Men who dress formally need a wooden wardrobe that keeps a whole outfit in one place: coats and suits, trousers, shirts, hats, two rows of shoes, and small things such as collars and studs. The owner should be able to see each garment without digging for it, and dress at a mirror on the same piece. It stands in a heated bedroom with a relative humidity of 35 to 65 %, free of the wall, and is opened several times a day for decades. It is a premium product: appearance and long life come before cost, though cost still counts. The volume is 150 a year.

Coats come on the owner's own wooden hangers and measure 550 mm across the sleeves.

| Need | Target or limit |
|---|---|
| Height, width | at most 2,000 and 1,350 mm |
| Depth, keys in the locks | at most 600 mm |
| Empty mass | at most 115 kg |
| Hanging clothes | 15 kg, brought forward at least 225 mm with at most 40 N |
| Trousers | four pairs or more, 3 kg, brought wholly outside the case |
| Folded clothes | 10 kg a wide shelf, sag at most 3 mm |
| Largest drawer | 5 kg, at most 30 N over its whole travel |
| Small loads | 2 kg of belts on a hook, 0.5 kg of studs by the mirror |
| Doors | open at least 95°, then take 100 N at the edge; each locks alone |
| Gaps round the shut doors | at most 3 mm, against dust |
| Standing, both doors square | all four feet down |
| Standing, clothes and drawers out too | takes a level pull of 80 N at the height of the clothes |

---

**1. Coats face the user, because the depth is short**

A rail from side to side needs 550 mm of clear depth. At the 600 mm limit, the door and key take 74 mm and the framed back 18 mm, which leaves 508 mm. That layout fails. I run the rail from front to back, so that the coats hang across the case, and make it pull out. The case is then only 458 mm deep.

The left bay is 586 mm wide, with 558 mm clear at its opening. The right bay, 550 mm wide, takes shelves, drawers and trousers. Two hat shelves flank the rail, with a 96 mm gap between them for the hanger hooks.

**2. Boards that stay the same size**

Solid mahogany moves about 0.2 % across the grain for each 1 % of moisture. Over 458 mm and a 5 % change that is 4.6 mm, more than the door gap, and it would split glued shelves. Sides, decks, partition and shelves are therefore veneered plywood, with solid lippings on the edges that show. Sides, partition and top are 18 mm, the floor 15 mm and the shelves 12 mm, but for one narrow 9 mm shelf.

A wide shelf under 100 N sags 5 × 100 × 550³ / (384 × 6,000 × 55,440) = 0.7 mm. The drawer shelf also holds up the inner sides of two drawers: 50 N there adds 50 × 550³ / (48 × 6,000 × 55,440) = 0.5 mm, and the trench about 0.2 mm. Creep makes that 1.8 × 1.4 = 2.5 mm.

**3. Two doors that lock separately**

Doors that meet edge to edge need one bolted before the other can lock. I put an 18 mm mahogany strip between them, and each lock throws its bolt into it. An oak jamb behind the strip is lapped by both doors, which closes the gaps to dust.

Each door is 1,556 × 584 × 22 mm: a tenoned mahogany frame round loose 9 mm plywood panels. It hangs on four bought brass butts. Rubber buffers stop it 1.6 mm off the case.

**4. A stay that takes a hard pull**

A slotted arm stops each door at 110°. The line of the arm passes only 47 mm from the hinge pin, so 100 N at the edge becomes 100 × 587 / 47 = 1,250 N.

- The arm bears on an 8 mm brass boss, not on a screw: 1,250 × 1.45 / 42.6 = 43 MPa.
- The boss's 35 mm flange is let 4 mm into the top: 1,250 / (35 × 4) = 9 MPa on the plywood.
- Unhooked, the arm lets the door fold right back.

The short lever keeps the arm small, but it loads the top hinge to an estimated 195 MPa. Drawn brass can yield near that and let the door drop, so the stay must pull further from the pin: twice the lever, 94 mm, gives about 195 / 2 = 98 MPa. The longer arm's path past the rail has to be worked out.

**5. The pull-out rail**

A 16 × 14 mm steel slider runs on four brass rollers in a slotted 20 mm steel tube. The rod hangs below it and travels 255 mm, until it meets the end of the slot.

With 150 N at the very front, the slider bends most at the front axle, where it is cut to an 8 mm web: 150 × 265 / 261 = 152 MPa, a little more with the axle hole. The 8 mm rod sees at most 150 × 280 / 4 / 50.3 = 209 MPa. Both are S355 steel.

The weight of the clothes lies ahead of the axles, so the front rollers run on the tube's lips and the rear ones under its roof. White lithium grease in the rollers' bores keeps dry brass from wearing on the axles.

**6. Drawers without knobs**

The frame of a shut door leaves under 16 mm in front of the drawers, too little for a useful knob. Gaps of 31 to 32 mm above the fronts take the fingers instead. Waxed beech runners in grooves carry, guide and level each drawer, with 0.8 mm of play at each side.

**7. Trousers that swing out**

Fixed bars would leave the rear pairs in the dark. An oak arm turns on a 10 mm post in the front corner and carries five wire arms. At 65° from the arm, the wires are 25 × sin 65° − 5 = 17.7 mm apart. Swung out 115° and spread, every wire is more than 40 mm ahead of the case. The divider is 342 mm from the post, which lets the arm's end (332 mm) and the tips of the spread wires (estimated sweep 311 mm) pass.

**8. How 150 a year are made**

- Boards: sawn and routed on a vacuum table. Each housing is at most a third of the board's thickness deep. Those for the shelves are open at the back and round at the front, where the nosing fills them.
- Frames, rails, cornice and lippings: planed, sawn and routed. The hat-shelf lippings are steam-bent.
- Feet: turned from square mahogany, then mortised.
- Flat fittings: laser-cut and folded brass, nickel-plated. The stay and rack brackets and the wall strap are steel, in a cold-forming grade, because they bend at a radius of one thickness. The track plates are flat mild steel, blackened.
- Track and slider: sawn from stock tube and flat bar, then milled.
- Collars, sockets, rollers and stay guides: turned from free-cutting brass.
- Rods and wires: cut or bent from bar.
- Wood: stained and varnished, with bare glue faces. Runners and drawer sides are waxed.
- Bought: hinges, locks with keys, drop handles, mirror, buffers, felt, dowels, axles, rivets, screws and a wall plug.

**9. Order of assembly**

1. Glue feet, rails and caps into the base; screw the floor on from below.
2. Stand the partition and right side, insert the shoe rods, and close with the left side.
3. Fit the stay guides and the complete rail under the top; glue the top on.
4. Add cornice, buffers and centre strip.
5. Slide shelves and dividers in from behind, then screw on the back.
6. Stand the trouser rack in its floor socket and screw its bracket to the side.
7. Glue up the doors, hang them, and fit mirror, tray and stays.
8. Slide in the drawers.
9. On delivery, screw the wall strap to the back cornice, then its upstand to the wall with a 5 × 60 mm screw, into a stud or plugged masonry. Where neither lies behind the middle, move the strap along the cornice.

**10. Check against the brief**

| Target | Verdict |
|---|---|
| Height, width | met: 1,782 mm, or 1,822 mm to the top of the wall strap, and 1,232 mm over the ball feet |
| Depth with keys | met: 542 mm, from the keys to the rear ball feet, and 572 mm to the wall end of the strap |
| Mass | estimated at 101 kg; to be weighed |
| Coat width | met: 558 mm clear |
| Rail travel | met: 255 mm |
| Rail load and pull | stresses above; pull estimated at 11 N, up to 35 N at the start; to be tested |
| Trousers | met for count and reach: five pairs, outside the case; 3 kg to be tested |
| Shelf sag | met: about 2.5 mm at worst, of 3 mm |
| Largest drawer | **missed**: about 15 N at first, over 30 N beyond about 250 mm; it must run on ball-bearing slides, which cost 2 × (12.7 − 1.5) = 22 mm of its width, and the 80 N pull must be worked out again with it fully out |
| Hook and tray | to be tested; the hook sees at most 20 × 22 / 20.4 = 22 MPa in bending and about 28 MPa of shear where it twists, each tray bracket an estimated 30 MPa at most |
| Door opening | met: 110° |
| 100 N at the door's edge | **missed**: the top hinge, at an estimated 195 MPa, can yield; the stay needs twice the lever, and then a test |
| Separate locks | met: each bolt goes 8 − 2 = 6 mm into the fixed strip |
| Door gaps | met: 2 mm at the edges, and 2 + 100 × 0.2 % × 2.5 = 2.5 mm once the stiles dry, of 3 mm |
| Feet down, doors square | to be tested; an estimated 172 Nm holds it |
| 80 N level pull | to be tested; an estimated 145 Nm at 1.6 m gives 90 N |
| Shoes, mirror | shoes met: two rows; the mirror's top, at 1,637 mm, is too low for an eye at 1,630 mm to see a hat |
| Life, cost | not shown: hinges, locks and rail need a cycle test, and the 150 a costing |

Weak spots, open but for the last:

- The large drawer is 547 mm wide on 400 mm sides, so it cocks, and can bind if pulled off centre, which the new slides must cure.
- Under full load the slider can rub the mouth of its track over the first 60 to 100 mm; its underside must be eased there.
- Loose from the wall, with the rail and drawers out, a child of about 27 kg on an open door's edge would tip the wardrobe. It is not made to pass a present-day tip test for clothes storage, and needs a wall strap where children live. If that test binds where it is sold, the feet must reach further forward. As children also visit, every wardrobe comes with one: 3 mm steel, from the back cornice to the wall, with the ball feet 30 mm clear for a skirting. A 50 kg child pulls it with 145 × (50 / 27 − 1) / 1.78 = 69 N. At 300 N, for one who swings, its fold sees 300 × 13.5 / 60 = 68 MPa. It holds only as well as its screw in the wall, and must be fitted again after a move.
- There are 1,091 mm from the top of the rod to the highest shoe rod, so a long overcoat touches the shoes; both rows must come lower.
- The hat shelves have 136 mm above them, and a wide brim overhangs the gap.
- The trouser rack must be swung in before the door shuts.

The model that follows does not have these changes yet, and all hold up its release:

- the stays' leverage
- the large drawer's running gear
- the slider's clearance
- the height of the shoe rows

The buyer has yet to answer whether the mirror must show a hat, for which it would have to tilt, whether a tip test binds, and which hats the shelves must take.

design.py (build123d, millimetres) builds the pieces and their assembly, and ends with product, the parts list, where each made piece names the folder of its shop programs. Part 1 of 2:

FILE: design.py
import math

from build123d import *

# Heights count from the underside of the case, y from its front edges.

LEFT, RIGHT = 1, -1  # the way in from each side
HANDS = LEFT, RIGHT
FIT = 0.2  # play in a glued joint

# Case, of veneered plywood (calibrated to within 0.2), with a solid lipping on each edge that shows
WIDTH, DEPTH, CASE_H, BASE_H = 1190, 458, 1560, 152
SIDE_T, FLOOR_T, TOP_T, SHELF_T, SMALL_SHELF_T = 18, 15, 18, 12, 9
HOUSING, SHALLOW = 6, 4  # depth of the main housings and of the shallower ones
BACK_T, BACK_LAP = 6, 12
LIPPING, NOSING, HAT_LIPPING = 20, 15, 8
JAMB_X = -19  # the partition's lipping is wide enough for both doors to lap it
BATTEN_W, BATTEN_T = 75, 12
INNER, CEILING = WIDTH / 2 - SIDE_T, CASE_H - TOP_T
BACK_Y = DEPTH - BACK_T
REAR = BACK_Y - BATTEN_T
HANGING, FITTED = (-INNER, SIDE_T / 2), (1.5 * SIDE_T, INNER)  # the walls of the two bays
HANGING_X, FITTED_X, BAY_MID = (JAMB_X - INNER) / 2, sum(FITTED) / 2, (FLOOR_T + CEILING) / 2

# Base and cornice
BASE_W, BASE_Y, CAP_W, CAP_T, CAP_LIP = 1212, -30, 70, 10, 3
BLOCK, BLOCK_H, BLOCK_R, BALL_D, BALL_H, NECK_D, BEAD_D, BEAD_Z, BEAD_H = 46, 48, 2, 72, 62, 26, 37, 68, 5
APRON_H, APRON_T, APRON_SET = 42, 22, 3
APRON_TENON, APRON_TENON_T = 20, 10
CORNICE_L, CORNICE_Y, CORNICE_W, CORNICE_H, STEP_IN, STEP_H, CREST_H, CREST_OUT = 1194, -24, 50, 70, 14, 26, 6, 3
DOWEL_D, DOWEL_L = 8, 30

# Shelves and dividers
SHELF_Y, LOW_SHELF_Z, DRAWER_SHELF_Z, SHELF_PITCH, SMALL_SHELF_Z = 40, 621, 990, 186, 278
CUBBY_Z = DRAWER_SHELF_Z + SHELF_PITCH, DRAWER_SHELF_Z + 2 * SHELF_PITCH
DIVIDER_X, DIVIDER_Y, SCOOP, CUBBY_Y, SQUARE_Y = 194, 8, 40, 46, SHELF_Y + NOSING
BEARER_X, BEARER_Z = 362, 905  # hangs between the two shallow drawers
HAT_Y, HAT_Z, HAT_GAP, HAT_R, CLEAT, CLEAT_Y, CLEAT_CUT = 24, 1400, 96, 160, 15, 65, 30
HAT_W = {h: h * (HANGING_X - wall) - HAT_GAP / 2 for wall, h in zip(HANGING, HANDS)}

# Drawers: left wall, right wall, underside, height
SHALLOW_Z, SHALLOW_H, DEEP_H = 890, 62, 106
DRAWERS = {"Collar": (FITTED[0], BEARER_X - SHELF_T / 2, SHALLOW_Z, SHALLOW_H),
           "Glove": (BEARER_X + SHELF_T / 2, INNER, SHALLOW_Z, SHALLOW_H),
           "Shirt": (*FITTED, 753, DEEP_H),
           "Sock": (FITTED[0], DIVIDER_X - SHELF_T / 2, 521, SHALLOW_H)}
DRAWER_Y, FRONT_T, FRONT_GAP = 14, 18, 1.5
DRAWER_L, DRAWER_T, DRAWER_GAP, LAP, GROOVE, BOTTOM_T, BOTTOM_Z = 400, 14, 1.5, 6, 5, 4, 6
RUNNER_W, RUNNER_H, RUNNER_PLAY, RUNNER_GROOVE = 10, 12, 0.6, 5.3  # waxed, 0.8 of play to each side

# Doors: x runs from the hinge edge, y = 0 is the inside face
DOOR_T, DOOR_GAP, DOOR_OFF = 22, 2, 1.6
BUFFER_D, BUFFER_X = 8, 35  # rubber buffers hold the shut door DOOR_OFF from the case
DOOR_W = (WIDTH - SIDE_T) / 2 - DOOR_GAP
STILE_W, MUNTIN_W, OVOLO, TOP_RAIL_H, MID_RAIL_H, BOTTOM_RAIL_H, MID_RAIL_Z = 50, 32, 3, 55, 60, 80, 898
PANEL_T, PANEL_IN, PANEL_ROOM, TENON = 9, 10, 0.3, 28
OPENING, PANEL_Y = DOOR_W - 2 * STILE_W, (PANEL_T - DOOR_T) / 2
LOWER_Z, UPPER_Z = (DOOR_GAP + BOTTOM_RAIL_H, MID_RAIL_Z), (MID_RAIL_Z + MID_RAIL_H, CASE_H - DOOR_GAP - TOP_RAIL_H)
OPEN, STAY_OPEN = {LEFT: 171, RIGHT: 107}, 110

# Butt hinge 63 x 35, cut cupboard lock 80 x 45, and wood screws (diameter, length)
HINGE_L, HINGE_W, HINGE_T, KNUCKLE, HINGE_X, HINGE_Y, HINGE_OUT, HINGE_PITCH = 63, 35, 2, 7, 11.5, 23, 3, 460
PIN_Y, LEAF_IN = HINGE_T - KNUCKLE / 2, KNUCKLE - HINGE_T - DOOR_OFF  # one leaf lies flush in the case, the other deeper in the door
LOCK_Z, LOCK_W, LOCK_H, LOCK_BOX, BACKSET = 845, 45, 80, (36, 46, 12), 25
BOLT_W, BOLT_T, BOLT_L, BOLT_DOWN, THROW = 20, 4, 15, 8, 8
KEY_D, KEY_OUT, KEY_BIT = 4.5, 50, 9
LONGEST, DEEP, STOUT, LONG, SLIM, SMALL, SHORT = (3.5, 30), (3.5, 20), (3.5, 16), (3, 20), (2.5, 16), (2.5, 10), (2.5, 8)

# Fittings, of nickel-plated brass; the wall strap and the brackets that take a hand's leverage are of steel
THIN, THICK, STEEL = 1.5, 2.5, 3  # sheet
PITCH = {4: 0.7, 5: 0.8}  # metric coarse
ROD_D, WIRE_D, WIRE_BEND = 8, 5, 1.5  # the bends' radius, in diameters
SHOE_RODS = [(y, z + rise) for z in (210, 335) for y, rise in ((80, 0), (220, 20))]
SOCKET_WALL, SOCKET_PLAY, SOCKET_IN, SOCKET_OUT, ROSE_D, ROSE_T = 2, 0.2, 8, 6, 22, 2
HOOK_Z, CLIP_L, CLIP_W, CLIP_H, CLIP_IN, DOOR_CLIP_Z = 1353, 92, 26, 18, 55, 979
TIE_D, TIE_X, TIE_OUT = 6, 40, 13
MIRROR_W, MIRROR_H, MIRROR_T, MIRROR_Z, MIRROR_CANT = 280, 410, 6, 1280, 18
PAD_D, PAD_T, MIRROR_LAP = 20, 1.5, 8  # felt behind the mirror and in its clips, squeezed from 2
TRAY_Z, TRAY_H, TRAY_D, TRAY_T, TRAY_BOTTOM_T, TRAY_X, STRAP_H = 1000, 70, 68, 12, 6, 243, 150
TRAY_L = 2 * (TRAY_X - 3 * THIN - FIT)
PULL_D, PULL_Y, PULL_W, PULL_DROP, PULL_OUT, PULL_POST_D = 4, -23, 34, 36, 12, 9
PULL_PLATE_W, PULL_PLATE_L, PULL_PLATE_Y = 18, 110, -19
STRIKE_W, STRIKE_L, STRIKE_SHIFT = 18, 86, 7
STRIKE_SLOT = BOLT_T + 1 + DOOR_OFF  # the bolt goes in however hard the door is pushed home
STAY_X, STAY_OUT, STAY_W, STAY_LOOSE, GUIDE_X, GUIDE_Y = 80, 16, 16, 100, 492, 45
STAY_FOOT_W, STAY_FOOT_H, STAY_PLAY, RIVET_D = 50, 19, 0.6, 5
GUIDE_D, GUIDE_T, GUIDE_IN, GUIDE_PCD, GUIDE_M = 35, 9, 4, 24, 4  # let into the top, and screwed from above
SHOULDER_D, SHOULDER_L, THUMB_M, THUMB_L = 8, THICK + 2 * FIT, 5, 10  # the stay runs on the guide's boss and on the rivet's shoulder
STAY_Z = CEILING + GUIDE_IN - GUIDE_T - FIT - THICK
ANCHOR_GAP, ANCHOR_L, ANCHOR_W, ANCHOR_UP, ANCHOR_EYE, ANCHOR_D = 40, 82, 40, 40, 15, 6  # wall strap; the gap is from the case's back to the wall

# Pull-out hanging rail, of steel
TRACK, TRACK_WALL, TRACK_L, TRACK_Y, TRACK_SLOT = 20, 1.5, 425, 10, 9.6
SLIDER, SLIDER_H, WEB, ROLLER_D, ROLLER_T, AXLE_D = 16, 14, 8, 16, 3.8, 4
TRACK_Z, TAB_L, TAB_W, TAB_HEAD = CEILING - THICK - TRACK / 2, 115, 18, 30
HANG_DROP, HANG_L, TRAVEL = 84, 280, 255
TAB_M, TAB_TAP = 4, 12
TAB_HOLES = [(-SLIDER / 4, 0), (SLIDER / 4, 0), (0, -HANG_DROP)]  # the upper pair keeps the tab from turning
SLOT_END = HANG_L - TRAVEL + (TRACK_SLOT - ROD_D) / 2
ROLLER_PLAY, SEAT_L = TRACK - 2 * TRACK_WALL - ROLLER_D, ROLLER_D + 2
AXLES = [(TRAVEL + 10, -ROLLER_PLAY), (TRACK_L - SEAT_L / 2, 0)]  # the front rollers run on the track's lips, the rear ones under its roof

# Trouser rack
POST_D, POST_X, POST_Y, EARS_Z, EAR_W = 10, 545, 48, (468, 596), 24
POST_LIFT, RACK_PLATE_W = 16, 44  # unscrewed, the whole rack lifts out of its socket
ARM_Z, ARM_H, ARM_T, ARM_L, ARM_TAIL, HUB_L, ARM_WAIST = 490, 55, 22, 332, 16, 40, 16
COLLAR_D, COLLAR_H, ARM_PLAY = 20, 10, 1
WIRES, WIRE_FIRST, WIRE_PITCH, WIRE_FOLD = 5, 218, 25, 16
WIRE_FAN, STOP_OUT, STOP_W, STOP_H = 65, 38, 12, 16  # spread to their stop, the wires still pass the divider
WIRE_Y = [WIRE_FIRST + k * WIRE_PITCH for k in range(WIRES)]
WIRE_L, WIRE_IN, WIRE_UP, WIRE_TIP, WIRE_KICK = 232, 28, 11, 20, 20

X, Y, Z = Vector(1, 0, 0), Vector(0, 1, 0), Vector(0, 0, 1)


def at(x, y, z):
    return Pos(x, y, BASE_H + z)


def facing(normal, along):
    """Turns a fitting so that its z stands on a face and its x runs along it."""
    return Location(Plane((0, 0, 0), x_dir=along, z_dir=normal))


def holes(mounts, points, height):
    return [mount * Pos(x, y, height) for mount in mounts for x, y in points]


def door_at(hand, angle):
    return PIN[hand] * Rot(0, 0, -hand * angle) * Pos(hand * HINGE_OUT, -PIN_Y - DOOR_OFF)


def frame(length, front, z):
    """Places of the two long and the two short members of a mitred frame."""
    return ([at(0, front, z), at(0, DEPTH, z) * Rot(0, 0, 180)],
            [at(-h * length / 2, (front + DEPTH) / 2, z) * Rot(0, 0, -h * 90) for h in HANDS])


# Where the pieces stand
FLOOR_AT, TOP_AT, BACK_AT, STRIP_AT = at(0, 0, 0), at(0, 0, CEILING), at(0, BACK_Y, 0), at(0, 0, 0)
SIDE_AT = {h: at(-h * INNER, 0, 0) for h in HANDS}
SIDE_LIPPING_AT = {h: at(-h * INNER, 0, CASE_H / 2) * Rot(0, 90 - 90 * h, 0) for h in HANDS}
PARTITION_AT = at(FITTED[0], 0, 0)
HAT_AT = {h: at(wall, 0, HAT_Z) * Rot(0, 90 - 90 * h, 0) for wall, h in zip(HANGING, HANDS)}
FOOT_IN = CAP_LIP + BLOCK / 2
FOOT_X, FOOT_Y = BASE_W / 2 - FOOT_IN, (BASE_Y + FOOT_IN, DEPTH - FOOT_IN)
CAPS, CORNICES = frame(BASE_W, BASE_Y, -CAP_T), frame(CORNICE_L, CORNICE_Y, CASE_H)
DRAWER_SHELF_AT, BEARER_AT = at(FITTED_X, 0, DRAWER_SHELF_Z), at(BEARER_X, 0, BEARER_Z)
BACK_RAIL_AT, BACK_MUNTIN_AT = at(sum(HANGING) / 2, REAR, BAY_MID), at(HANGING_X, REAR, BAY_MID + BATTEN_W / 2)
SMALL_SHELF_AT, CUBBY_AT = at((FITTED[0] + DIVIDER_X - SHELF_T / 2) / 2, 0, SMALL_SHELF_Z), at(FITTED_X, CUBBY_Y, sum(CUBBY_Z) / 2)
DRAWER_AT = {name: at((x0 + x1) / 2, DRAWER_Y, z) for name, (x0, x1, z, _) in DRAWERS.items()}
RUNNERS = [(wall, h, z + high / 2) for *walls, z, high in DRAWERS.values() for wall, h in zip(walls, HANDS)]
PIN = {h: at(-h * (WIDTH / 2 + HINGE_OUT), PIN_Y, 0) for h in HANDS}
DOOR = {h: door_at(h, OPEN[h]) for h in HANDS}
DOOR_MID = {h: DOOR[h] * Pos(h * DOOR_W / 2, 0) for h in HANDS}
DOOR_EDGE = {h: DOOR[h] * Pos(h * DOOR_W, 0) for h in HANDS}
TOP_RAIL_AT = {h: DOOR_MID[h] * Pos(0, 0, UPPER_Z[1]) for h in HANDS}
MID_RAIL_AT = {h: DOOR_MID[h] * Pos(0, 0, MID_RAIL_Z) for h in HANDS}
PANEL_AT = {h: DOOR_MID[h] * Pos(0, PANEL_Y, sum(UPPER_Z) / 2) for h in HANDS}
TRAY_AT = DOOR_MID[RIGHT] * Pos(0, TRAY_D, TRAY_Z)
RAIL_AT, POST_AT = at(HANGING_X, TRACK_Y, TRACK_Z), at(POST_X, POST_Y, ARM_Z)
SLIDER_AT, STOP_AT = RAIL_AT * Pos(0, 0, ROLLER_PLAY / 2), POST_AT * Pos(0, 0, ARM_H)
AXLES_AT = [SLIDER_AT * Pos(0, y, z) * facing(X, Y) for y, z in AXLES]
ROLLERS_AT = [axle * Pos(0, 0, s * (WEB + ROLLER_T + FIT) / 2) for axle in AXLES_AT for s in (-1, 1)]

# Where the fittings sit, each with its z out of the wood
HINGE_Z = [CASE_H / 2 + (k - 1.5) * HINGE_PITCH for k in range(4)]
CASE_LEAVES = {h: [PIN[h] * Pos(0, KNUCKLE / 2, z) * facing(-Y, -h * X) for z in HINGE_Z] for h in HANDS}
DOOR_LEAVES = {h: [DOOR[h] * Pos(-h * HINGE_OUT, -LEAF_IN, z) * facing(Y, h * X) for z in HINGE_Z] for h in HANDS}
LOCKS = {h: DOOR_EDGE[h] * Pos(0, 0, LOCK_Z) * facing(Y, h * X) for h in HANDS}
PULLS = {h: DOOR_EDGE[h] * Pos(-h * BACKSET, -DOOR_T, LOCK_Z) * facing(-Y, X) for h in HANDS}
BUFFERS = [at(-h * BUFFER_X, -DOOR_OFF / 2, z) * facing(-Y, X) for z in (FLOOR_T / 2, CEILING + TOP_T / 2) for h in HANDS]
STRIKES = [at(h * (THIN - SIDE_T / 2), -DOOR_OFF - BOLT_DOWN, LOCK_Z) * facing(-h * X, h * Z) for h in HANDS]
STAY_BRACKETS = {h: DOOR[h] * Pos(h * STAY_X, 0, STAY_Z - FIT - 2 * STEEL) * facing(Y, Z) for h in HANDS}
STAY_PIVOTS = {h: DOOR[h] * Pos(h * STAY_X, STAY_OUT, STAY_Z) for h in HANDS}
GUIDES = [at(-h * GUIDE_X, GUIDE_Y, CEILING + GUIDE_IN) * facing(-Z, X) for h in HANDS]
STAY_PIN = at(GUIDE_X, GUIDE_Y, STAY_Z).position
STAY_WAY = STAY_PIN - STAY_PIVOTS[RIGHT].position
STAY_L = round((STAY_PIN - (door_at(RIGHT, STAY_OPEN) * Pos(-STAY_X, STAY_OUT, STAY_Z)).position).length, 1)  # the slot's end stops the door
TRACK_PLATES = [at(HANGING_X, TRACK_Y + y, CEILING) * facing(-Z, X) for y in (35, TRACK_L - 25)]
SOCKETS = [at(wall, y, z) * facing(h * X, Y) for wall, h in zip(HANGING, HANDS) for y, z in SHOE_RODS]
POST_SOCKET = at(POST_X, POST_Y, FLOOR_T)
COLLARS = [POST_AT * Pos(0, 0, z) for z in (-COLLAR_H / 2, ARM_H + ARM_PLAY + COLLAR_H / 2)]
RACK_BRACKET = at(INNER, POST_Y, sum(EARS_Z) / 2) * facing(-X, Z)
HOOK = at(HANGING_X, REAR, HOOK_Z) * facing(-Y, X)
ANCHOR = at(0, DEPTH + ANCHOR_GAP - 2 * STEEL, CASE_H + CORNICE_H) * facing(Z, Y)
CLIPS = [at(HANGING_X, REAR, BAY_MID) * facing(-Y, X), DOOR_MID[RIGHT] * Pos(0, PANEL_Y, DOOR_CLIP_Z) * facing(Y, X)]
TIE_RAIL = MID_RAIL_AT[LEFT] * Pos(0, 0, MID_RAIL_H / 2)
TIE_BRACKETS = [TIE_RAIL * Pos(h * (TIE_X - DOOR_W / 2), 0) * facing(Y, h * X) for h in HANDS]
MIRROR = DOOR_MID[RIGHT] * Pos(0, PANEL_Y, MIRROR_Z) * facing(Y, X)
MIRROR_CLIPS = [MIRROR * Pos(i * (MIRROR_W - MIRROR_CANT) / 2, j * (MIRROR_H - MIRROR_CANT) / 2) * facing(Z, (-i, -j, 0)) * Pos(-2 * THIN - PAD_T, 0)
                for i in (-1, 1) for j in (-1, 1)]
MIRROR_PADS = [MIRROR * Pos(i * (MIRROR_W / 2 - PAD_D), j * (MIRROR_H / 2 - PAD_D), PAD_T / 2) for i in (-1, 1) for j in (-1, 1)]
TRAY_BRACKETS = {h: DOOR_MID[RIGHT] * Pos(-h * TRAY_X, 0, TRAY_Z) * facing(Y, h * X) for h in HANDS}

# Screw holes of the fittings, and the places of all screw heads and dowels
LOCK_HOLES = [(x, y) for x in (-30, -9) for y in (-33, 33)]
PULL_HOLES = [(0, PULL_PLATE_Y + s * (PULL_PLATE_L / 2 - 7)) for s in (-1, 1)]
STRIKE_HOLES = [(STRIKE_SHIFT + s * (STRIKE_L / 2 - 6), 0) for s in (-1, 1)]  # the two plates' screws miss each other
STAY_HOLES, TRACK_HOLES = [(-6, y) for y in (-17, 0, 17)], [(-26, 0), (26, 0)]
GUIDE_HOLES = [tuple(p.position)[:2] for p in PolarLocations(GUIDE_PCD / 2, 3, 90)]
RACK_HOLES = [(x, y) for x in (-48, 48) for y in (-15, 15)]  # a screwdriver passes beside the post
HOOK_HOLES, CLIP_HOLES, FOOT_HOLES, MIRROR_HOLES = [(0, -5), (0, 9)], [(-39, 0), (39, 0)], [(-7, 0)], [(-6, -7), (-6, 7)]
STOP_HOLES = [(0, y - WIRE_PITCH / 2) for y in (WIRE_Y[0], WIRE_Y[-1])]
ANCHOR_HOLES = [(-66, y) for y in (-12, 12)]  # over the middle of the cornice's top
STRAP_X, STRAP_Y, LIP_X, LIP_Y = -17, (15, STRAP_H - 15), 19, (24, 56)
CASE_HINGE_SCREWS = {h: holes(CASE_LEAVES[h], [(-HINGE_X, k * HINGE_Y) for k in (-1, 0, 1)], HINGE_T) for h in HANDS}
DOOR_HINGE_SCREWS = {h: holes(DOOR_LEAVES[h], [(HINGE_X, k * HINGE_Y) for k in (-1, 0, 1)], HINGE_T) for h in HANDS}
LOCK_SCREWS = {h: holes([LOCKS[h]], LOCK_HOLES, 0) for h in HANDS}
PULL_SCREWS = {h: holes([PULLS[h]], PULL_HOLES, THICK) for h in HANDS}
STAY_SCREWS = {h: holes([STAY_BRACKETS[h]], STAY_HOLES, STEEL) for h in HANDS}
STRAP_SCREWS = {h: holes([TRAY_BRACKETS[h]], [(STRAP_X, -h * y) for y in STRAP_Y], THIN) for h in HANDS}
LIP_SCREWS = [p for h in HANDS for p in holes([TRAY_BRACKETS[h]], [(LIP_X, -h * y) for y in LIP_Y], TRAY_D + THIN)]
STRIKE_SCREWS, TIE_SCREWS = holes(STRIKES, STRIKE_HOLES, THIN), holes(TIE_BRACKETS, FOOT_HOLES, THIN)
GUIDE_SCREWS = [p * Rot(180, 0, 0) for p in holes(GUIDES, GUIDE_HOLES, GUIDE_IN - TOP_T)]
TRACK_SCREWS, STOP_SCREWS = holes(TRACK_PLATES, TRACK_HOLES, THICK), holes([STOP_AT], STOP_HOLES, THICK)
RACK_SCREWS, HOOK_SCREWS = holes([RACK_BRACKET], RACK_HOLES, STEEL), holes([HOOK], HOOK_HOLES, THICK)
ANCHOR_SCREWS = holes([ANCHOR], ANCHOR_HOLES, STEEL)
CLIP_SCREWS, MIRROR_SCREWS = holes(CLIPS, CLIP_HOLES, THIN), holes(MIRROR_CLIPS, MIRROR_HOLES, THIN)
BASE_SCREWS = [cap * Pos(x, CAP_W - 9) * Rot(180, 0, 0) for cap in CAPS[0] for x in (-420, 420)]
BEARER_SCREWS = [at(BEARER_X, y, DRAWER_SHELF_Z + SHELF_T / 2) for y in (140, 380)]
BACK_SCREWS = [at(x, DEPTH, z) * facing(Y, X) for x, z in
               [(x, CASE_H / 2 + k * 680) for x in (-INNER - BACK_LAP / 2, FITTED[0] - SIDE_T / 2, INNER + BACK_LAP / 2) for k in (-1, 0, 1)]
               + [(x, z) for x in (HANGING_X, FITTED_X) for z in (FLOOR_T / 2, CEILING + TOP_T / 2)]]
STRIP_DOWELS = [at(0, 0, z) * facing(-Y, X) for z in (100, 700, 990, 1460)]
CORNICE_DOWELS = [p * Pos(s * x, LIPPING / 2 - CORNICE_Y, 4) for places, x in zip(CORNICES, (450, 130)) for p in places for s in (-1, 1)]


def block(x, y, z, mode=Mode.ADD):
    """A box between two limits on each axis; one number is a size about the origin."""
    spans = [sorted(s) if isinstance(s, tuple) else (-s / 2, s / 2) for s in (x, y, z)]
    with Locations(tuple(low for low, _ in spans)):
        Box(*(high - low for low, high in spans), align=Align.MIN, mode=mode)


def housing(place, length, width, depth):
    """A round-ended trench, sunk under the place, from its origin along its x."""
    with BuildSketch(Plane(place)) as trench:
        SlotCenterPoint((length / 2, 0), (0, 0), width + FIT)
    extrude(trench.sketch, -depth, mode=Mode.SUBTRACT)

def recess(place, length, width, depth, radius=2):
    with BuildSketch(Plane(place)) as outline:
        RectangleRounded(length, width, radius)
    extrude(outline.sketch, -depth, mode=Mode.SUBTRACT)


def bores(piece_at, places, d, depth):
    """Blind holes under the places, in the piece that stands at piece_at."""
    with Locations(*[piece_at.inverse() * p for p in places]):
        Cylinder(d / 2, depth, align=(Align.CENTER, Align.CENTER, Align.MAX), mode=Mode.SUBTRACT)


def pilots(piece_at, places, screw):
    bores(piece_at, places, {3.5: 2.5, 3: 2.1, 2.5: 1.8}[screw[0]], screw[1])


def dowel_holes(piece_at, places):
    bores(piece_at, [p * Pos(0, 0, DOWEL_L / 2 + 1) for p in places], DOWEL_D, DOWEL_L + 2)


def socket_holes(piece_at, places, rod_d):
    bores(piece_at, places, rod_d + 2 * SOCKET_WALL + 0.25, SOCKET_IN + 0.5)


def countersinks(places, screw, piece_at=Pos()):
    with Locations(*[piece_at.inverse() * p for p in places]):
        CounterSinkHole(screw[0] / 2 + 0.2, screw[0], screw[1], counter_sink_angle=90)


def nose(thickness):
    return (thickness - 1) // 2


def board(x, y, z):
    """A piece that is only sawn to size."""
    with BuildPart() as piece:
        block(x, y, z)
    return piece.part


def mitre(length, width, height):
    with BuildSketch() as outline:
        Trapezoid(length, width, 45, align=(Align.CENTER, Align.MIN))
    extrude(outline.sketch, height, mode=Mode.INTERSECT)

# Base and cornice

def foot_profile():
    shoulder = BASE_H - CAP_T - BLOCK_H
    with BuildSketch() as profile:
        with Locations((0, BALL_H / 2 - 1)):
            SlotOverall(BALL_D, BALL_H + 2)
        with Locations((0, BEAD_Z)):
            SlotOverall(BEAD_D, BEAD_H)
        Rectangle(NECK_D, shoulder, align=(Align.CENTER, Align.MIN))
        with Locations((0, shoulder)):
            Rectangle(BALL_D, BLOCK_H, align=(Align.CENTER, Align.MIN))
        Rectangle(BALL_D, BASE_H, align=Align.MIN, mode=Mode.INTERSECT)
        neck = profile.vertices().filter_by_position(Axis.X, NECK_D / 2 - 0.01, NECK_D / 2 + 0.01).sort_by(Axis.Y)
        fillet(neck[-1], 10)
    return profile.sketch


def make_foot():
    top, off = BASE_H - CAP_T, APRON_SET + APRON_T / 2 - BLOCK / 2
    with BuildPart() as foot:
        revolve(Plane.XZ * foot_profile(), Axis.Z)
        with BuildSketch(Plane.XY.offset(top)):
            Circle(BALL_D)
            RectangleRounded(BLOCK, BLOCK, BLOCK_R, mode=Mode.SUBTRACT)
        extrude(amount=-BLOCK_H, mode=Mode.SUBTRACT)
        for along, across in ((X, Y), (Y, X)):  # open mortises
            housing(Pos(along * (BLOCK / 2 - APRON_TENON) + across * off + Z * top) * facing(Z, along), BLOCK, APRON_TENON_T, APRON_H)
    return foot.part


def make_base_rail(span):
    with BuildPart() as rail:
        block(span - BLOCK, APRON_T, (-APRON_H, 0))
        block(span - BLOCK + 2 * APRON_TENON, APRON_TENON_T, (-APRON_H, 0))
    return rail.part


def make_base_cap(length, screws=()):
    with BuildPart() as cap:
        block(length, (0, CAP_W), (0, CAP_T))
        fillet(cap.edges().filter_by(Axis.X).group_by(Axis.Y)[0].sort_by(Axis.Z)[-1], 5)
        mitre(length, CAP_W, CAP_T)
        if screws:
            countersinks(screws, LONG, CAPS[0][0])
    return cap.part


def make_cornice(length, place, screws=()):
    with BuildPart() as cornice:
        block(length, (0, CORNICE_W), (0, CORNICE_H))
        block(length, (0, STEP_IN), (CORNICE_H - STEP_H, CORNICE_H), Mode.SUBTRACT)
        edges = cornice.edges().filter_by(Axis.X).group_by(Axis.Y)
        fillet([row.sort_by(Axis.Z)[-1] for row in edges[:2]], 3)
        block(length, (STEP_IN, STEP_IN + CREST_OUT), (CORNICE_H - STEP_H, CORNICE_H - CREST_H), Mode.SUBTRACT)  # the crest stands out over the step
        mitre(length, CORNICE_W, CORNICE_H)
        if screws:
            pilots(place, screws, LONGEST)
        dowel_holes(place, CORNICE_DOWELS)
    return cornice.part


# Case

def shelf_housing(hand, front, z, thickness=SHELF_T, depth=HOUSING, x=0):
    """Open at the back; its round end takes the shelf's nose."""
    housing(Pos(x, front + nose(thickness), z) * facing(hand * X, Y), DEPTH, thickness, depth)


def runner_housings(wall, x=0, z0=0):
    for runner_wall, hand, z in RUNNERS:
        if runner_wall == wall:
            housing(Pos(x, DRAWER_Y + LAP, z - z0) * facing(hand * X, Y), DRAWER_L, RUNNER_H, SHALLOW)


def hanging_wall(hand, place, x=0):
    shelf_housing(hand, HAT_Y, HAT_Z, x=x)
    socket_holes(place, SOCKETS, ROD_D)


def fitted_wall(hand, wall):
    for z in (LOW_SHELF_Z, DRAWER_SHELF_Z, *CUBBY_Z):
        shelf_housing(hand, SHELF_Y, z)
    runner_housings(wall)


def make_side(hand):
    with BuildPart() as side:
        block((0, -hand * SIDE_T), (LIPPING, DEPTH), (0, CASE_H))
        for z in ((0, FLOOR_T), (CEILING, CASE_H)):
            block((0, -hand * HOUSING), (0, DEPTH), z, Mode.SUBTRACT)
        block((0, -hand * BACK_LAP), (BACK_Y, DEPTH), (0, CASE_H), Mode.SUBTRACT)
        if hand == LEFT:
            hanging_wall(hand, SIDE_AT[hand])
        else:
            fitted_wall(hand, INNER)
            pilots(SIDE_AT[hand], RACK_SCREWS, STOUT)
        pilots(SIDE_AT[hand], CASE_HINGE_SCREWS[hand], LONGEST)
        pilots(SIDE_AT[hand], BACK_SCREWS, LONG)
    return side.part


def hinge_recesses(corner, depth):
    """Along the edge that rises from that corner."""
    for z in HINGE_Z:
        recess(Pos(0, 0, z) * corner, HINGE_W - 2 * HINGE_OUT + 2 * FIT, HINGE_L + 2 * FIT, depth)


def make_side_lipping():
    with BuildPart() as lipping:
        block((-SIDE_T, 0), (0, LIPPING), CASE_H)
        hinge_recesses(Pos(-SIDE_T, 0, -CASE_H / 2) * facing(-Y, X), HINGE_T)
        pilots(SIDE_LIPPING_AT[LEFT], CASE_HINGE_SCREWS[LEFT], LONGEST)
    return lipping.part


def make_partition():
    with BuildPart() as partition:
        block((-SIDE_T, 0), (LIPPING, BACK_Y), (FLOOR_T - SHALLOW, CEILING + SHALLOW))
        hanging_wall(RIGHT, PARTITION_AT, -SIDE_T)
        fitted_wall(LEFT, FITTED[0])
        shelf_housing(LEFT, SHELF_Y, SMALL_SHELF_Z, SMALL_SHELF_T, SHALLOW)
        pilots(PARTITION_AT, BACK_SCREWS, LONG)
    return partition.part


def make_jamb():
    with BuildPart() as jamb:
        block((JAMB_X, FITTED[0]), (0, LIPPING), (FLOOR_T + FIT / 2, CEILING - FIT / 2))
        dowel_holes(STRIP_AT, STRIP_DOWELS)
    return jamb.part


def deck(thickness, trench_z, place):
    block(2 * (INNER + HOUSING), (LIPPING, BACK_Y), (0, thickness))
    block((HANGING[1] - FIT / 2, FITTED[0] + FIT / 2), (0, BACK_Y), trench_z, Mode.SUBTRACT)
    pilots(place, BACK_SCREWS, LONG)


def make_floor():
    with BuildPart() as floor:
        deck(FLOOR_T, (FLOOR_T - SHALLOW, FLOOR_T), FLOOR_AT)
        housing(Pos(DIVIDER_X, SQUARE_Y, FLOOR_T) * facing(Z, Y), DEPTH, SHELF_T, SHALLOW)
        socket_holes(FLOOR_AT, [POST_SOCKET], POST_D)
        pilots(FLOOR_AT, BASE_SCREWS, LONG)
    return floor.part


def make_top():
    with BuildPart() as top:
        deck(TOP_T, (0, SHALLOW), TOP_AT)
        pilots(TOP_AT, TRACK_SCREWS, STOUT)
        bores(TOP_AT, [p * Pos(0, 0, GUIDE_IN) for p in GUIDES], GUIDE_D + FIT, GUIDE_IN)
        with Locations(*[TOP_AT.inverse() * p for p in GUIDE_SCREWS]):
            CounterSinkHole(2.25, 4.5, TOP_T, counter_sink_angle=90)
        dowel_holes(TOP_AT, CORNICE_DOWELS)
    return top.part


def make_deck_lipping(thickness, place):
    with BuildPart() as lipping:
        block(2 * INNER - FIT, (0, LIPPING), (0, thickness))
        dowel_holes(place, CORNICE_DOWELS)
    return lipping.part


def make_centre_strip():
    with BuildPart() as strip:
        block(SIDE_T, (-DOOR_OFF - DOOR_T, 0), (0, CASE_H))
        fillet(strip.edges().filter_by(Axis.Z).group_by(Axis.Y)[0], OVOLO)
        for hand, strike in zip(HANDS, STRIKES):
            face = STRIP_AT.inverse() * strike * Pos(0, 0, THIN)
            recess(face * Pos(STRIKE_SHIFT, 2), STRIKE_L + 2 * FIT, STRIKE_W + 4 + 2 * FIT, THIN)
        recess(face * Pos(0, DOOR_OFF / 2), BOLT_W + 4, STRIKE_SLOT + 1.4, SIDE_T)  # takes both bolts
        pilots(STRIP_AT, STRIKE_SCREWS, SMALL)
        dowel_holes(STRIP_AT, STRIP_DOWELS)
    return strip.part


def make_back():
    with BuildPart() as back:
        block(2 * (INNER + BACK_LAP - FIT), (0, BACK_T), (0, CASE_H))
        countersinks(BACK_SCREWS, LONG, BACK_AT)
    return back.part


def make_back_upright():
    return board(BATTEN_W - 2 * FIT, (0, BATTEN_T), CEILING - FLOOR_T - 2 * FIT)


def make_back_rail():
    with BuildPart() as rail:
        block(HANGING[1] - HANGING[0] - 2 * BATTEN_W, (0, BATTEN_T), BATTEN_W)
        pilots(BACK_RAIL_AT, CLIP_SCREWS[:2], SHORT)
    return rail.part


def make_back_muntin(upper):
    with BuildPart() as muntin:
        block(BATTEN_W, (0, BATTEN_T), (0, CEILING - BAY_MID - BATTEN_W / 2 - FIT))
        if upper:
            pilots(BACK_MUNTIN_AT, HOOK_SCREWS, SMALL)
    return muntin.part


# Shelves and dividers

SHELF_L = FITTED[1] - FITTED[0] + 2 * (HOUSING - FIT)
SMALL_SHELF_L = DIVIDER_X - SHELF_T / 2 - FITTED[0] + 2 * (SHALLOW - FIT)
CUBBY_H = SHELF_PITCH - SHELF_T - FIT


def make_nosing(length, thickness=SHELF_T):
    with BuildPart() as nosing:
        block(length, (0, NOSING), thickness)
        fillet(nosing.edges().filter_by(Axis.X).group_by(Axis.Y)[0], nose(thickness))
    return nosing.part


def make_shelf(divider_x, screws=()):
    """A wide shelf, trenched underneath for a divider."""
    with BuildPart() as piece:
        block(SHELF_L, (SQUARE_Y, REAR), SHELF_T)
        housing(Pos(divider_x - FITTED_X, 0, -SHELF_T / 2) * facing(-Z, Y), DEPTH, SHELF_T, SHALLOW)
        if screws:
            countersinks(screws, LONG, DRAWER_SHELF_AT)
    return piece.part


def make_small_shelf():
    return board(SMALL_SHELF_L, (SQUARE_Y, REAR), SMALL_SHELF_T)


def make_cubby_divider():
    return board(SHELF_T, (NOSING, REAR - CUBBY_Y), CUBBY_H + 2 * SHALLOW)


def divider_housings():
    shelf_housing(RIGHT, SHELF_Y, SMALL_SHELF_Z, SMALL_SHELF_T, SHALLOW, -SHELF_T / 2)
    runner_housings(DIVIDER_X - SHELF_T / 2, -SHELF_T / 2)


def make_low_divider():
    with BuildPart() as divider:
        block(SHELF_T, (SQUARE_Y, REAR), (FLOOR_T - SHALLOW, LOW_SHELF_Z - SHELF_T / 2 + SHALLOW - FIT))
        divider_housings()
    return divider.part


def make_divider_lipping():
    top = LOW_SHELF_Z - SHELF_T / 2 - FIT
    with BuildPart() as lipping:
        block(SHELF_T, (DIVIDER_Y, SQUARE_Y), (FLOOR_T + FIT, top))
        fillet(lipping.edges().filter_by(Axis.Z).group_by(Axis.Y)[0], nose(SHELF_T))
        with BuildSketch(Plane.YZ):  # scooped back to the shelf's edge
            with Locations((DIVIDER_Y, top)):
                Circle(SCOOP)
        extrude(amount=SHELF_T, both=True, mode=Mode.SUBTRACT)
        divider_housings()
    return lipping.part


def make_bearer():
    with BuildPart() as bearer:
        block(SHELF_T, (SQUARE_Y, REAR), (0, DRAWER_SHELF_Z - SHELF_T / 2 + SHALLOW - BEARER_Z))
        for x in (-SHELF_T / 2, SHELF_T / 2):
            runner_housings(BEARER_X + x, x, BEARER_Z)
        pilots(BEARER_AT, BEARER_SCREWS, LONG)
    return bearer.part


def hat_outline(hand, inset):
    with BuildSketch() as outline:
        with Locations((FIT - HOUSING, HAT_Y + inset)):
            Rectangle(HAT_W[hand] + HOUSING - FIT - inset, REAR - HAT_Y - inset, align=Align.MIN)
        fillet(outline.vertices().group_by(Axis.X)[-1].sort_by(Axis.Y)[0], HAT_R - inset)
    return outline.sketch


def make_hat_shelf(hand):
    with BuildPart() as piece:
        extrude(hat_outline(hand, HAT_LIPPING), SHELF_T / 2, both=True)
    return piece.part


def make_hat_lipping(hand):  # steamed and bent round the shelf's corner
    with BuildPart() as lipping:
        extrude(hat_outline(hand, 0), SHELF_T / 2, both=True)
        fillet([e for e in lipping.edges() if e.center().X > 0 and e.center().Y < REAR - 1 and e.length > SHELF_T], nose(SHELF_T))
        add(make_hat_shelf(hand), mode=Mode.SUBTRACT)
    return lipping.part


def make_cleat():
    with BuildPart() as cleat:
        with BuildSketch(Plane.YZ):
            Polygon((CLEAT_Y, 0), (CLEAT_Y + CLEAT * math.tan(math.radians(CLEAT_CUT)), -CLEAT), (REAR, -CLEAT), (REAR, 0), align=None)
        extrude(amount=CLEAT / 2, both=True)
    return cleat.part


# Drawers: side-hung, with lock joints at the front

def make_runner():
    return board(RUNNER_W, (0, DRAWER_L), RUNNER_H)


def drawer_inside(name):
    return DRAWERS[name][1] - DRAWERS[name][0] - 2 * (DRAWER_GAP + DRAWER_T)


def make_drawer_front(name):
    *walls, _, high = DRAWERS[name]
    inside = drawer_inside(name)
    ends = [BEARER_X if abs(wall - BEARER_X) < SHELF_T else wall for wall in walls]  # two fronts meet over the bearer
    with BuildPart() as front:
        block(tuple(x + h * FRONT_GAP - sum(walls) / 2 for x, h in zip(ends, HANDS)), (0, LAP), (0, high))
        block(inside, (LAP, FRONT_T), (0, high))
        block(inside + 2 * GROOVE - FIT, (FRONT_T - LAP, FRONT_T), (0, high))
        block(WIDTH, (FRONT_T - GROOVE, FRONT_T), (BOTTOM_Z - FIT / 2, BOTTOM_Z + BOTTOM_T + FIT / 2), Mode.SUBTRACT)
    return front.part


def make_drawer_side(high):
    with BuildPart() as side:
        block((-DRAWER_T, 0), DRAWER_L, (0, high))
        with Locations((0, 1.5 * LAP - DRAWER_L / 2), (0, DRAWER_L / 2 - 1.5 * LAP)):
            block((-GROOVE, 0), LAP + FIT, (0, high), Mode.SUBTRACT)
        block((-GROOVE, 0), DRAWER_L, (BOTTOM_Z - FIT / 2, BOTTOM_Z + BOTTOM_T + FIT / 2), Mode.SUBTRACT)
        with Locations((0, 0, high / 2)):
            block((-DRAWER_T, RUNNER_GROOVE - DRAWER_T), DRAWER_L, RUNNER_H + RUNNER_PLAY, Mode.SUBTRACT)
    return side.part


def make_drawer_back(name):
    return board(drawer_inside(name) + 2 * GROOVE - FIT, (DRAWER_L - LAP, DRAWER_L), (BOTTOM_Z + BOTTOM_T, DRAWERS[name][3]))


def make_drawer_bottom(name):
    return board(drawer_inside(name) + 2 * GROOVE - 2 * FIT, (FRONT_T - GROOVE + FIT, DRAWER_L), (BOTTOM_Z, BOTTOM_Z + BOTTOM_T))


# Doors

GROOVE_Y = PANEL_Y - PANEL_T - FIT / 2, PANEL_Y + FIT / 2
TENON_Y = PANEL_Y - PANEL_T, PANEL_Y


def stile(way):
    """From the door's edge at x = 0 to the grooved and mortised edge."""
    block((0, way * STILE_W), (-DOOR_T, 0), (DOOR_GAP, CASE_H - DOOR_GAP))
    fillet(edges().filter_by(Axis.Z).group_by(Axis.Y)[-1].sort_by(Axis((0, 0, 0), way * X))[-1], OVOLO)
    block((way * (STILE_W - PANEL_IN), way * STILE_W), GROOVE_Y, (0, CASE_H), Mode.SUBTRACT)
    for low, high in ((-PANEL_IN, LOWER_Z[0]), (LOWER_Z[1], UPPER_Z[0]), (UPPER_Z[1], CASE_H + PANEL_IN)):
        housing(Pos(way * STILE_W, -DOOR_T / 2, low + PANEL_IN) * facing(way * X, Z), high - low - 2 * PANEL_IN, PANEL_T, TENON + 1)


def make_hinge_stile(hand):
    with BuildPart() as piece:
        stile(hand)
        hinge_recesses(facing(Y, X), LEAF_IN)
        pilots(DOOR[hand], DOOR_HINGE_SCREWS[hand], STOUT)
        pilots(DOOR[hand], *((TIE_SCREWS[:1], SLIM) if hand == LEFT else (STRAP_SCREWS[RIGHT], SMALL)))
    return piece.part


def make_lock_stile(hand):
    edge = Pos(0, 0, LOCK_Z) * facing(Y, X)
    with BuildPart() as piece:
        stile(-hand)
        recess(edge, 2 * (LOCK_W + FIT), LOCK_H + 2 * FIT, THIN)
        recess(edge, 2 * LOCK_BOX[0] + 1, LOCK_BOX[1] + 1, LOCK_BOX[2] + 0.5, 3.5)
        housing(Pos(-hand * BACKSET, 0, LOCK_Z) * facing(Y, -Z), KEY_BIT - 2, KEY_D + 2, DOOR_T)  # keyhole
        pilots(DOOR_EDGE[hand], LOCK_SCREWS[hand], SMALL)
        pilots(DOOR_EDGE[hand], PULL_SCREWS[hand], SLIM)
        pilots(DOOR_EDGE[hand], *((TIE_SCREWS[1:], SLIM) if hand == LEFT else (STRAP_SCREWS[LEFT], SMALL)))
    return piece.part

def rail(length, high, tenon, grooved):
    """Tenoned at both ends; grooved lists the edges that take a panel, 0 below and 1 above."""
    block(length, (-DOOR_T, 0), (0, high))
    arrises = edges().filter_by(Axis.X).group_by(Axis.Y)[-1].sort_by(Axis.Z)
    fillet([arrises[k] for k in grooved], OVOLO)
    block(length + 2 * tenon, TENON_Y, (0, high))
    with Locations(*[(0, 0, k * high) for k in grooved]):
        block(CASE_H, GROOVE_Y, 2 * PANEL_IN, Mode.SUBTRACT)


def make_top_rail(hand):
    with BuildPart() as piece:
        rail(OPENING, TOP_RAIL_H, TENON, [0])
        pilots(TOP_RAIL_AT[hand], STAY_SCREWS[hand], DEEP)
    return piece.part


def make_middle_rail():
    with BuildPart() as piece:
        rail(OPENING, MID_RAIL_H, TENON, [0, 1])
        pilots(MID_RAIL_AT[LEFT], TIE_SCREWS, SLIM)
    return piece.part


def make_bottom_rail():
    with BuildPart() as piece:
        rail(OPENING, BOTTOM_RAIL_H, TENON, [1])
    return piece.part

def make_door_muntin():
    with BuildPart() as piece:
        rail(LOWER_Z[1] - LOWER_Z[0], MUNTIN_W, PANEL_IN - FIT, [0, 1])
    return piece.part


def make_upper_panel(hand):
    more = 2 * (PANEL_IN - PANEL_ROOM)
    with BuildPart() as panel:
        block(OPENING + more, (-PANEL_T, 0), UPPER_Z[1] - UPPER_Z[0] + more)
        if hand == RIGHT:
            pilots(PANEL_AT[hand], MIRROR_SCREWS + CLIP_SCREWS[2:], SHORT)
    return panel.part


def make_lower_panel():
    more = 2 * (PANEL_IN - PANEL_ROOM)
    return board((OPENING - MUNTIN_W) / 2 + more, (-PANEL_T, 0), LOWER_Z[1] - LOWER_Z[0] + more)


def make_tray_front():
    with BuildPart() as front:
        block(TRAY_L, (-TRAY_T, 0), (0, TRAY_H))
        block(TRAY_L, (-TRAY_T, GROOVE - TRAY_T), (BOTTOM_Z - FIT / 2, BOTTOM_Z + TRAY_BOTTOM_T + FIT / 2), Mode.SUBTRACT)
        pilots(TRAY_AT, LIP_SCREWS, SMALL)
    return front.part


def make_tray_bottom():
    return board(TRAY_L, (PANEL_Y + 0.5 - TRAY_D, GROOVE - TRAY_T), (BOTTOM_Z, BOTTOM_Z + TRAY_BOTTOM_T))


# Sheet fittings: a blank, its thickness, and its bends (where each starts on x, and its angle)

K_FACTOR = 0.38


def allowance(angle, t):
    """Length of a bend whose inside radius is one thickness."""
    return math.radians(abs(angle)) * t * (1 + K_FACTOR)


def up_flange(height, t):
    """How far past the start of a square bend that height lies in the blank."""
    return allowance(90, t) + height - 2 * t


def formed(blank, t, bends=(), sinks=(), screw=SMALL):
    with BuildPart() as piece:
        extrude(blank, t)
        for x, angle in sorted(bends, key=lambda bend: -abs(bend[0])):
            way, length = math.copysign(1, x), allowance(angle, t)
            start = Plane((x, 0, 0), z_dir=way * X)
            axis = Axis((x, 0, 2 * t if angle > 0 else -t), -way * math.copysign(1, angle) * Y)
            flange = piece.part.split(start.offset(length), Keep.TOP)
            section = piece.part.split(start, Keep.TOP).faces().filter_by(Axis.X).sort_by(Axis((0, 0, 0), way * X))[0]
            split(bisect_by=start, keep=Keep.BOTTOM)
            revolve(section, axis, abs(angle))
            add(flange.translate(-way * length * X).rotate(axis, abs(angle)))
        if sinks:
            countersinks([Pos(*p) if len(p) == 3 else Pos(*p, t) for p in sinks], screw)
    piece.part.flat = blank, t, bends
    return piece.part


def make_stay_arm():
    with BuildSketch() as blank:
        SlotCenterPoint((STAY_L / 2 + 2, 0), (0, 0), STAY_W)
        Circle(SHOULDER_D / 2 + 0.15, mode=Mode.SUBTRACT)
        SlotCenterPoint((STAY_L / 2 + 12, 0), (STAY_L - STAY_PLAY / 2, 0), SHOULDER_D + STAY_PLAY, mode=Mode.SUBTRACT)
    return formed(blank.sketch, THICK)


def make_stay_bracket():
    eye = up_flange(STAY_OUT, STEEL)
    length = STAY_FOOT_H + eye + STAY_W / 2 + 2
    with BuildSketch() as blank:
        with Locations((length / 2 - STAY_FOOT_H, 0)):
            RectangleRounded(length, STAY_FOOT_W, 6)
        with Locations((eye, 0)):
            Circle(RIVET_D / 2 + 0.1, mode=Mode.SUBTRACT)
    return formed(blank.sketch, STEEL, [(0.0, 90)], STAY_HOLES, DEEP)


def make_wall_strap():
    """Lies on the back cornice; its upstand is screwed to the wall, against tipping."""
    eye, end = up_flange(ANCHOR_EYE, STEEL), up_flange(ANCHOR_UP, STEEL)
    with BuildSketch() as blank:
        with Locations(((end - ANCHOR_L) / 2, 0)):
            RectangleRounded(end + ANCHOR_L, ANCHOR_W, 5)
        with Locations((eye, 0)):
            Circle(ANCHOR_D / 2, mode=Mode.SUBTRACT)
    return formed(blank.sketch, STEEL, [(0.0, 90)], ANCHOR_HOLES, LONGEST)


def make_track_plate():
    with BuildSketch() as blank:
        SlotCenterPoint((0, 0), TRACK_HOLES[1], 20)
    return formed(blank.sketch, THICK, [], TRACK_HOLES, STOUT)


def make_rail_tab():
    with BuildSketch() as blank:
        with Locations((0, -5)):
            RectangleRounded(TAB_HEAD, TAB_HEAD, 5)
        SlotCenterPoint((0, (TAB_W / 2 - TAB_L) / 2), (0, 0), TAB_W)
        with Locations(*TAB_HOLES):
            Circle(2.25, mode=Mode.SUBTRACT)
    return formed(blank.sketch, THICK)


def make_strike():
    with BuildSketch() as blank:
        with Locations((STRIKE_SHIFT, 0)):
            RectangleRounded(STRIKE_L, STRIKE_W, 2)
        with Locations((0, DOOR_OFF / 2)):
            RectangleRounded(BOLT_W + 3, STRIKE_SLOT, 0.8, mode=Mode.SUBTRACT)
    return formed(blank.sketch, THIN, [], STRIKE_HOLES)


def make_rack_bracket():
    start = (EARS_Z[1] - EARS_Z[0]) / 2 - 2 * STEEL
    eye = start + up_flange(INNER - POST_X, STEEL)
    with BuildSketch() as blank:
        SlotCenterToCenter(2 * eye, EAR_W)
        RectangleRounded(2 * (start - STEEL), RACK_PLATE_W, 5)
        with GridLocations(2 * eye, 0, 2, 1):
            Circle(POST_D / 2 + 0.2, mode=Mode.SUBTRACT)
    return formed(blank.sketch, STEEL, [(-start, 90), (start, 90)], RACK_HOLES, STOUT)


def make_wire_stop():
    """Bushes the wires' holes in the arm; the last wire meets its finger, and stops the others."""
    fan, start = math.radians(WIRE_FAN), STOP_OUT - THICK
    edge = WIRE_Y[-1] - (STOP_OUT * math.cos(fan) - WIRE_D / 2) / math.sin(fan)
    with BuildSketch() as blank:
        SlotCenterPoint((0, (STOP_HOLES[0][1] + WIRE_Y[-1]) / 2), STOP_HOLES[0], ARM_T - 4)
        with Locations((0, edge)):
            RectangleRounded(start + up_flange(STOP_H, THICK), STOP_W, 2, align=(Align.MAX, Align.MIN))
        with Locations(*[(0, y) for y in WIRE_Y]):
            Circle(WIRE_D / 2 + 0.15, mode=Mode.SUBTRACT)
    return formed(blank.sketch, THICK, [(-start, 90)], STOP_HOLES, SLIM)


def make_hook():
    stem, reach, sweep_r, bar = 11, 20, 13, 7
    with BuildSketch() as blank:
        with BuildLine():
            prong = Line((0, -sweep_r), (reach, -sweep_r))
            tip = JernArc(prong @ 1, prong % 1, sweep_r, 90)
        trace(line_width=bar)
        with Locations(tip @ 1):
            Circle(5)
        mirror(about=Plane.YZ)
        SlotOverall(40, 2 * stem - 2, rotation=90)
    return formed(blank.sketch, THICK, [(-stem, 50), (stem, 50)], HOOK_HOLES)


def make_brush_clip():
    """A closed loop: a brush's handle goes through it, and its head rests on it. The one on the door takes braces or a belt."""
    start = CLIP_IN / 2 - THIN
    foot = start + up_flange(CLIP_H - 2 * THIN, THIN)
    with BuildSketch() as blank:
        RectangleRounded(2 * (foot + allowance(90, THIN) + CLIP_L / 2 - start - 3 * THIN), CLIP_W, 5)
    bends = [(s * x, angle) for s in (-1, 1) for x, angle in ((start, -90), (foot, 90))]
    return formed(blank.sketch, THIN, bends, [(*p, 2 * THIN - CLIP_H) for p in CLIP_HOLES], SHORT)


def make_tie_bracket():
    eye = up_flange(TIE_OUT, THIN)
    with BuildSketch() as blank:
        SlotCenterPoint(((eye + FOOT_HOLES[0][0]) / 2, 0), (eye, 0), 14)
        with Locations((eye, 0)):
            Circle(TIE_D / 2 + 0.05, mode=Mode.SUBTRACT)
    return formed(blank.sketch, THIN, [(0.0, 90)], FOOT_HOLES)


def make_mirror_clip():
    lip = up_flange(2 * PAD_T + MIRROR_T - THIN, THIN)
    end = lip + allowance(90, THIN) + MIRROR_LAP
    with BuildSketch() as blank:
        Polygon((-17, -6), (-9, -14), (end, -14), (end, 14), (-9, 14), (-17, 6), align=None)
        fillet(blank.vertices(), 2)
    return formed(blank.sketch, THIN, [(0.0, 90), (lip, -90)], MIRROR_HOLES, SHORT)


def make_tray_bracket(hand):
    lip, strap_w = up_flange(TRAY_D - THIN, THIN), 26
    with BuildSketch() as blank:
        with Locations((-strap_w / 2 - 2, -hand * STRAP_H / 2)):
            RectangleRounded(strap_w - 4, STRAP_H, 10)
        length = strap_w + lip + allowance(90, THIN) + LIP_X + 3
        with Locations((length / 2 - strap_w, -hand * TRAY_H / 2)):
            RectangleRounded(length, TRAY_H, 3)
    sinks = [(STRAP_X, -hand * y) for y in STRAP_Y] + [(LIP_X, -hand * y, TRAY_D + THIN) for y in LIP_Y]
    return formed(blank.sketch, THIN, [(0.0, 90), (lip, -90)], sinks)


# Rods and turned fittings

def rod(d, length):
    with BuildPart() as piece:
        Cylinder(d / 2, length)
    return piece.part


def bent(d, corners):
    """Wire bent through the corners, which lie in the plane of y and z."""
    with BuildPart() as piece:
        with BuildLine(Plane.YZ) as path:
            FilletPolyline(*corners, radius=WIRE_BEND * d)
        with BuildSketch(Plane(path.wire() @ 0, z_dir=path.wire() % 0)):
            Circle(d / 2)
        sweep()
    return piece.part


SHOE_ROD_L, TIE_L = HANGING[1] - HANGING[0] + 2 * SOCKET_IN, DOOR_W - 2 * TIE_X
POST_Z = FLOOR_T - SOCKET_IN - 0.5, LOW_SHELF_Z - SHELF_T / 2 - POST_LIFT
WIRE_PATH = ((0, -WIRE_IN), (0, WIRE_UP), (WIRE_L, WIRE_UP),
             (WIRE_L + WIRE_TIP * math.cos(math.radians(WIRE_KICK)), WIRE_UP + WIRE_TIP * math.sin(math.radians(WIRE_KICK))))
HANG_PATH = (HANG_L, SLIDER_H / 2 - 1), (HANG_L, -HANG_DROP), (0, -HANG_DROP)


def make_shoe_rod():
    return rod(ROD_D, SHOE_ROD_L)


def make_tie_rod():
    return rod(TIE_D, TIE_L)


def make_rack_post():
    return rod(POST_D, POST_Z[1] - POST_Z[0])


def make_rack_wire():
    return bent(WIRE_D, WIRE_PATH)


def make_hanging_rod():
    with BuildPart() as piece:
        add(bent(ROD_D, HANG_PATH))
        bores(Pos(), [Pos(0, 0, -HANG_DROP) * facing(-Y, X)], TAB_M, TAB_TAP)
    return piece.part


def make_track():
    with BuildPart() as track:
        with BuildSketch(Plane.XZ):
            RectangleRounded(TRACK, TRACK, 2)
            RectangleRounded(TRACK - 2 * TRACK_WALL, TRACK - 2 * TRACK_WALL, 2 - TRACK_WALL, mode=Mode.SUBTRACT)
        extrude(amount=-TRACK_L)
        with BuildSketch(Plane.XY):  # the slot's front end stops the rod
            SlotCenterPoint((0, TRACK_L), (0, SLOT_END), TRACK_SLOT)
        extrude(amount=-TRACK, mode=Mode.SUBTRACT)
    return track.part


def make_slider():
    with BuildPart() as slider:
        block(SLIDER, (0, TRACK_L), SLIDER_H)
        with Locations((0, HANG_L)):
            Hole(ROD_D / 2 + 0.05)
        with Locations(*[(s * SLIDER / 2, y) for y, _ in AXLES for s in (-1, 1)]):  # the rollers' seats
            block(SLIDER - WEB, SEAT_L, SLIDER_H, Mode.SUBTRACT)
        with Locations(*[SLIDER_AT.inverse() * p for p in AXLES_AT]):
            Hole(AXLE_D / 2 - 0.01)  # reamed; the axle is pressed in
        bores(Pos(), holes([facing(-Y, X)], TAB_HOLES[:2], 0), TAB_M, TAB_TAP)
    return slider.part


def make_roller():  # the track's wall keeps it on its axle; its bore is packed with white lithium grease
    with BuildPart() as roller:
        Cylinder(ROLLER_D / 2, ROLLER_T)
        Hole(AXLE_D / 2 + 0.05)
    return roller.part


def make_socket(rod_d):
    with BuildPart() as socket:
        with Locations((0, 0, -SOCKET_IN)):
            Cylinder(rod_d / 2 + SOCKET_WALL, SOCKET_IN + SOCKET_OUT, align=(Align.CENTER, Align.CENTER, Align.MIN))
        Cylinder(ROSE_D / 2, ROSE_T, align=(Align.CENTER, Align.CENTER, Align.MIN))
        Hole((rod_d + SOCKET_PLAY) / 2)
    return socket.part
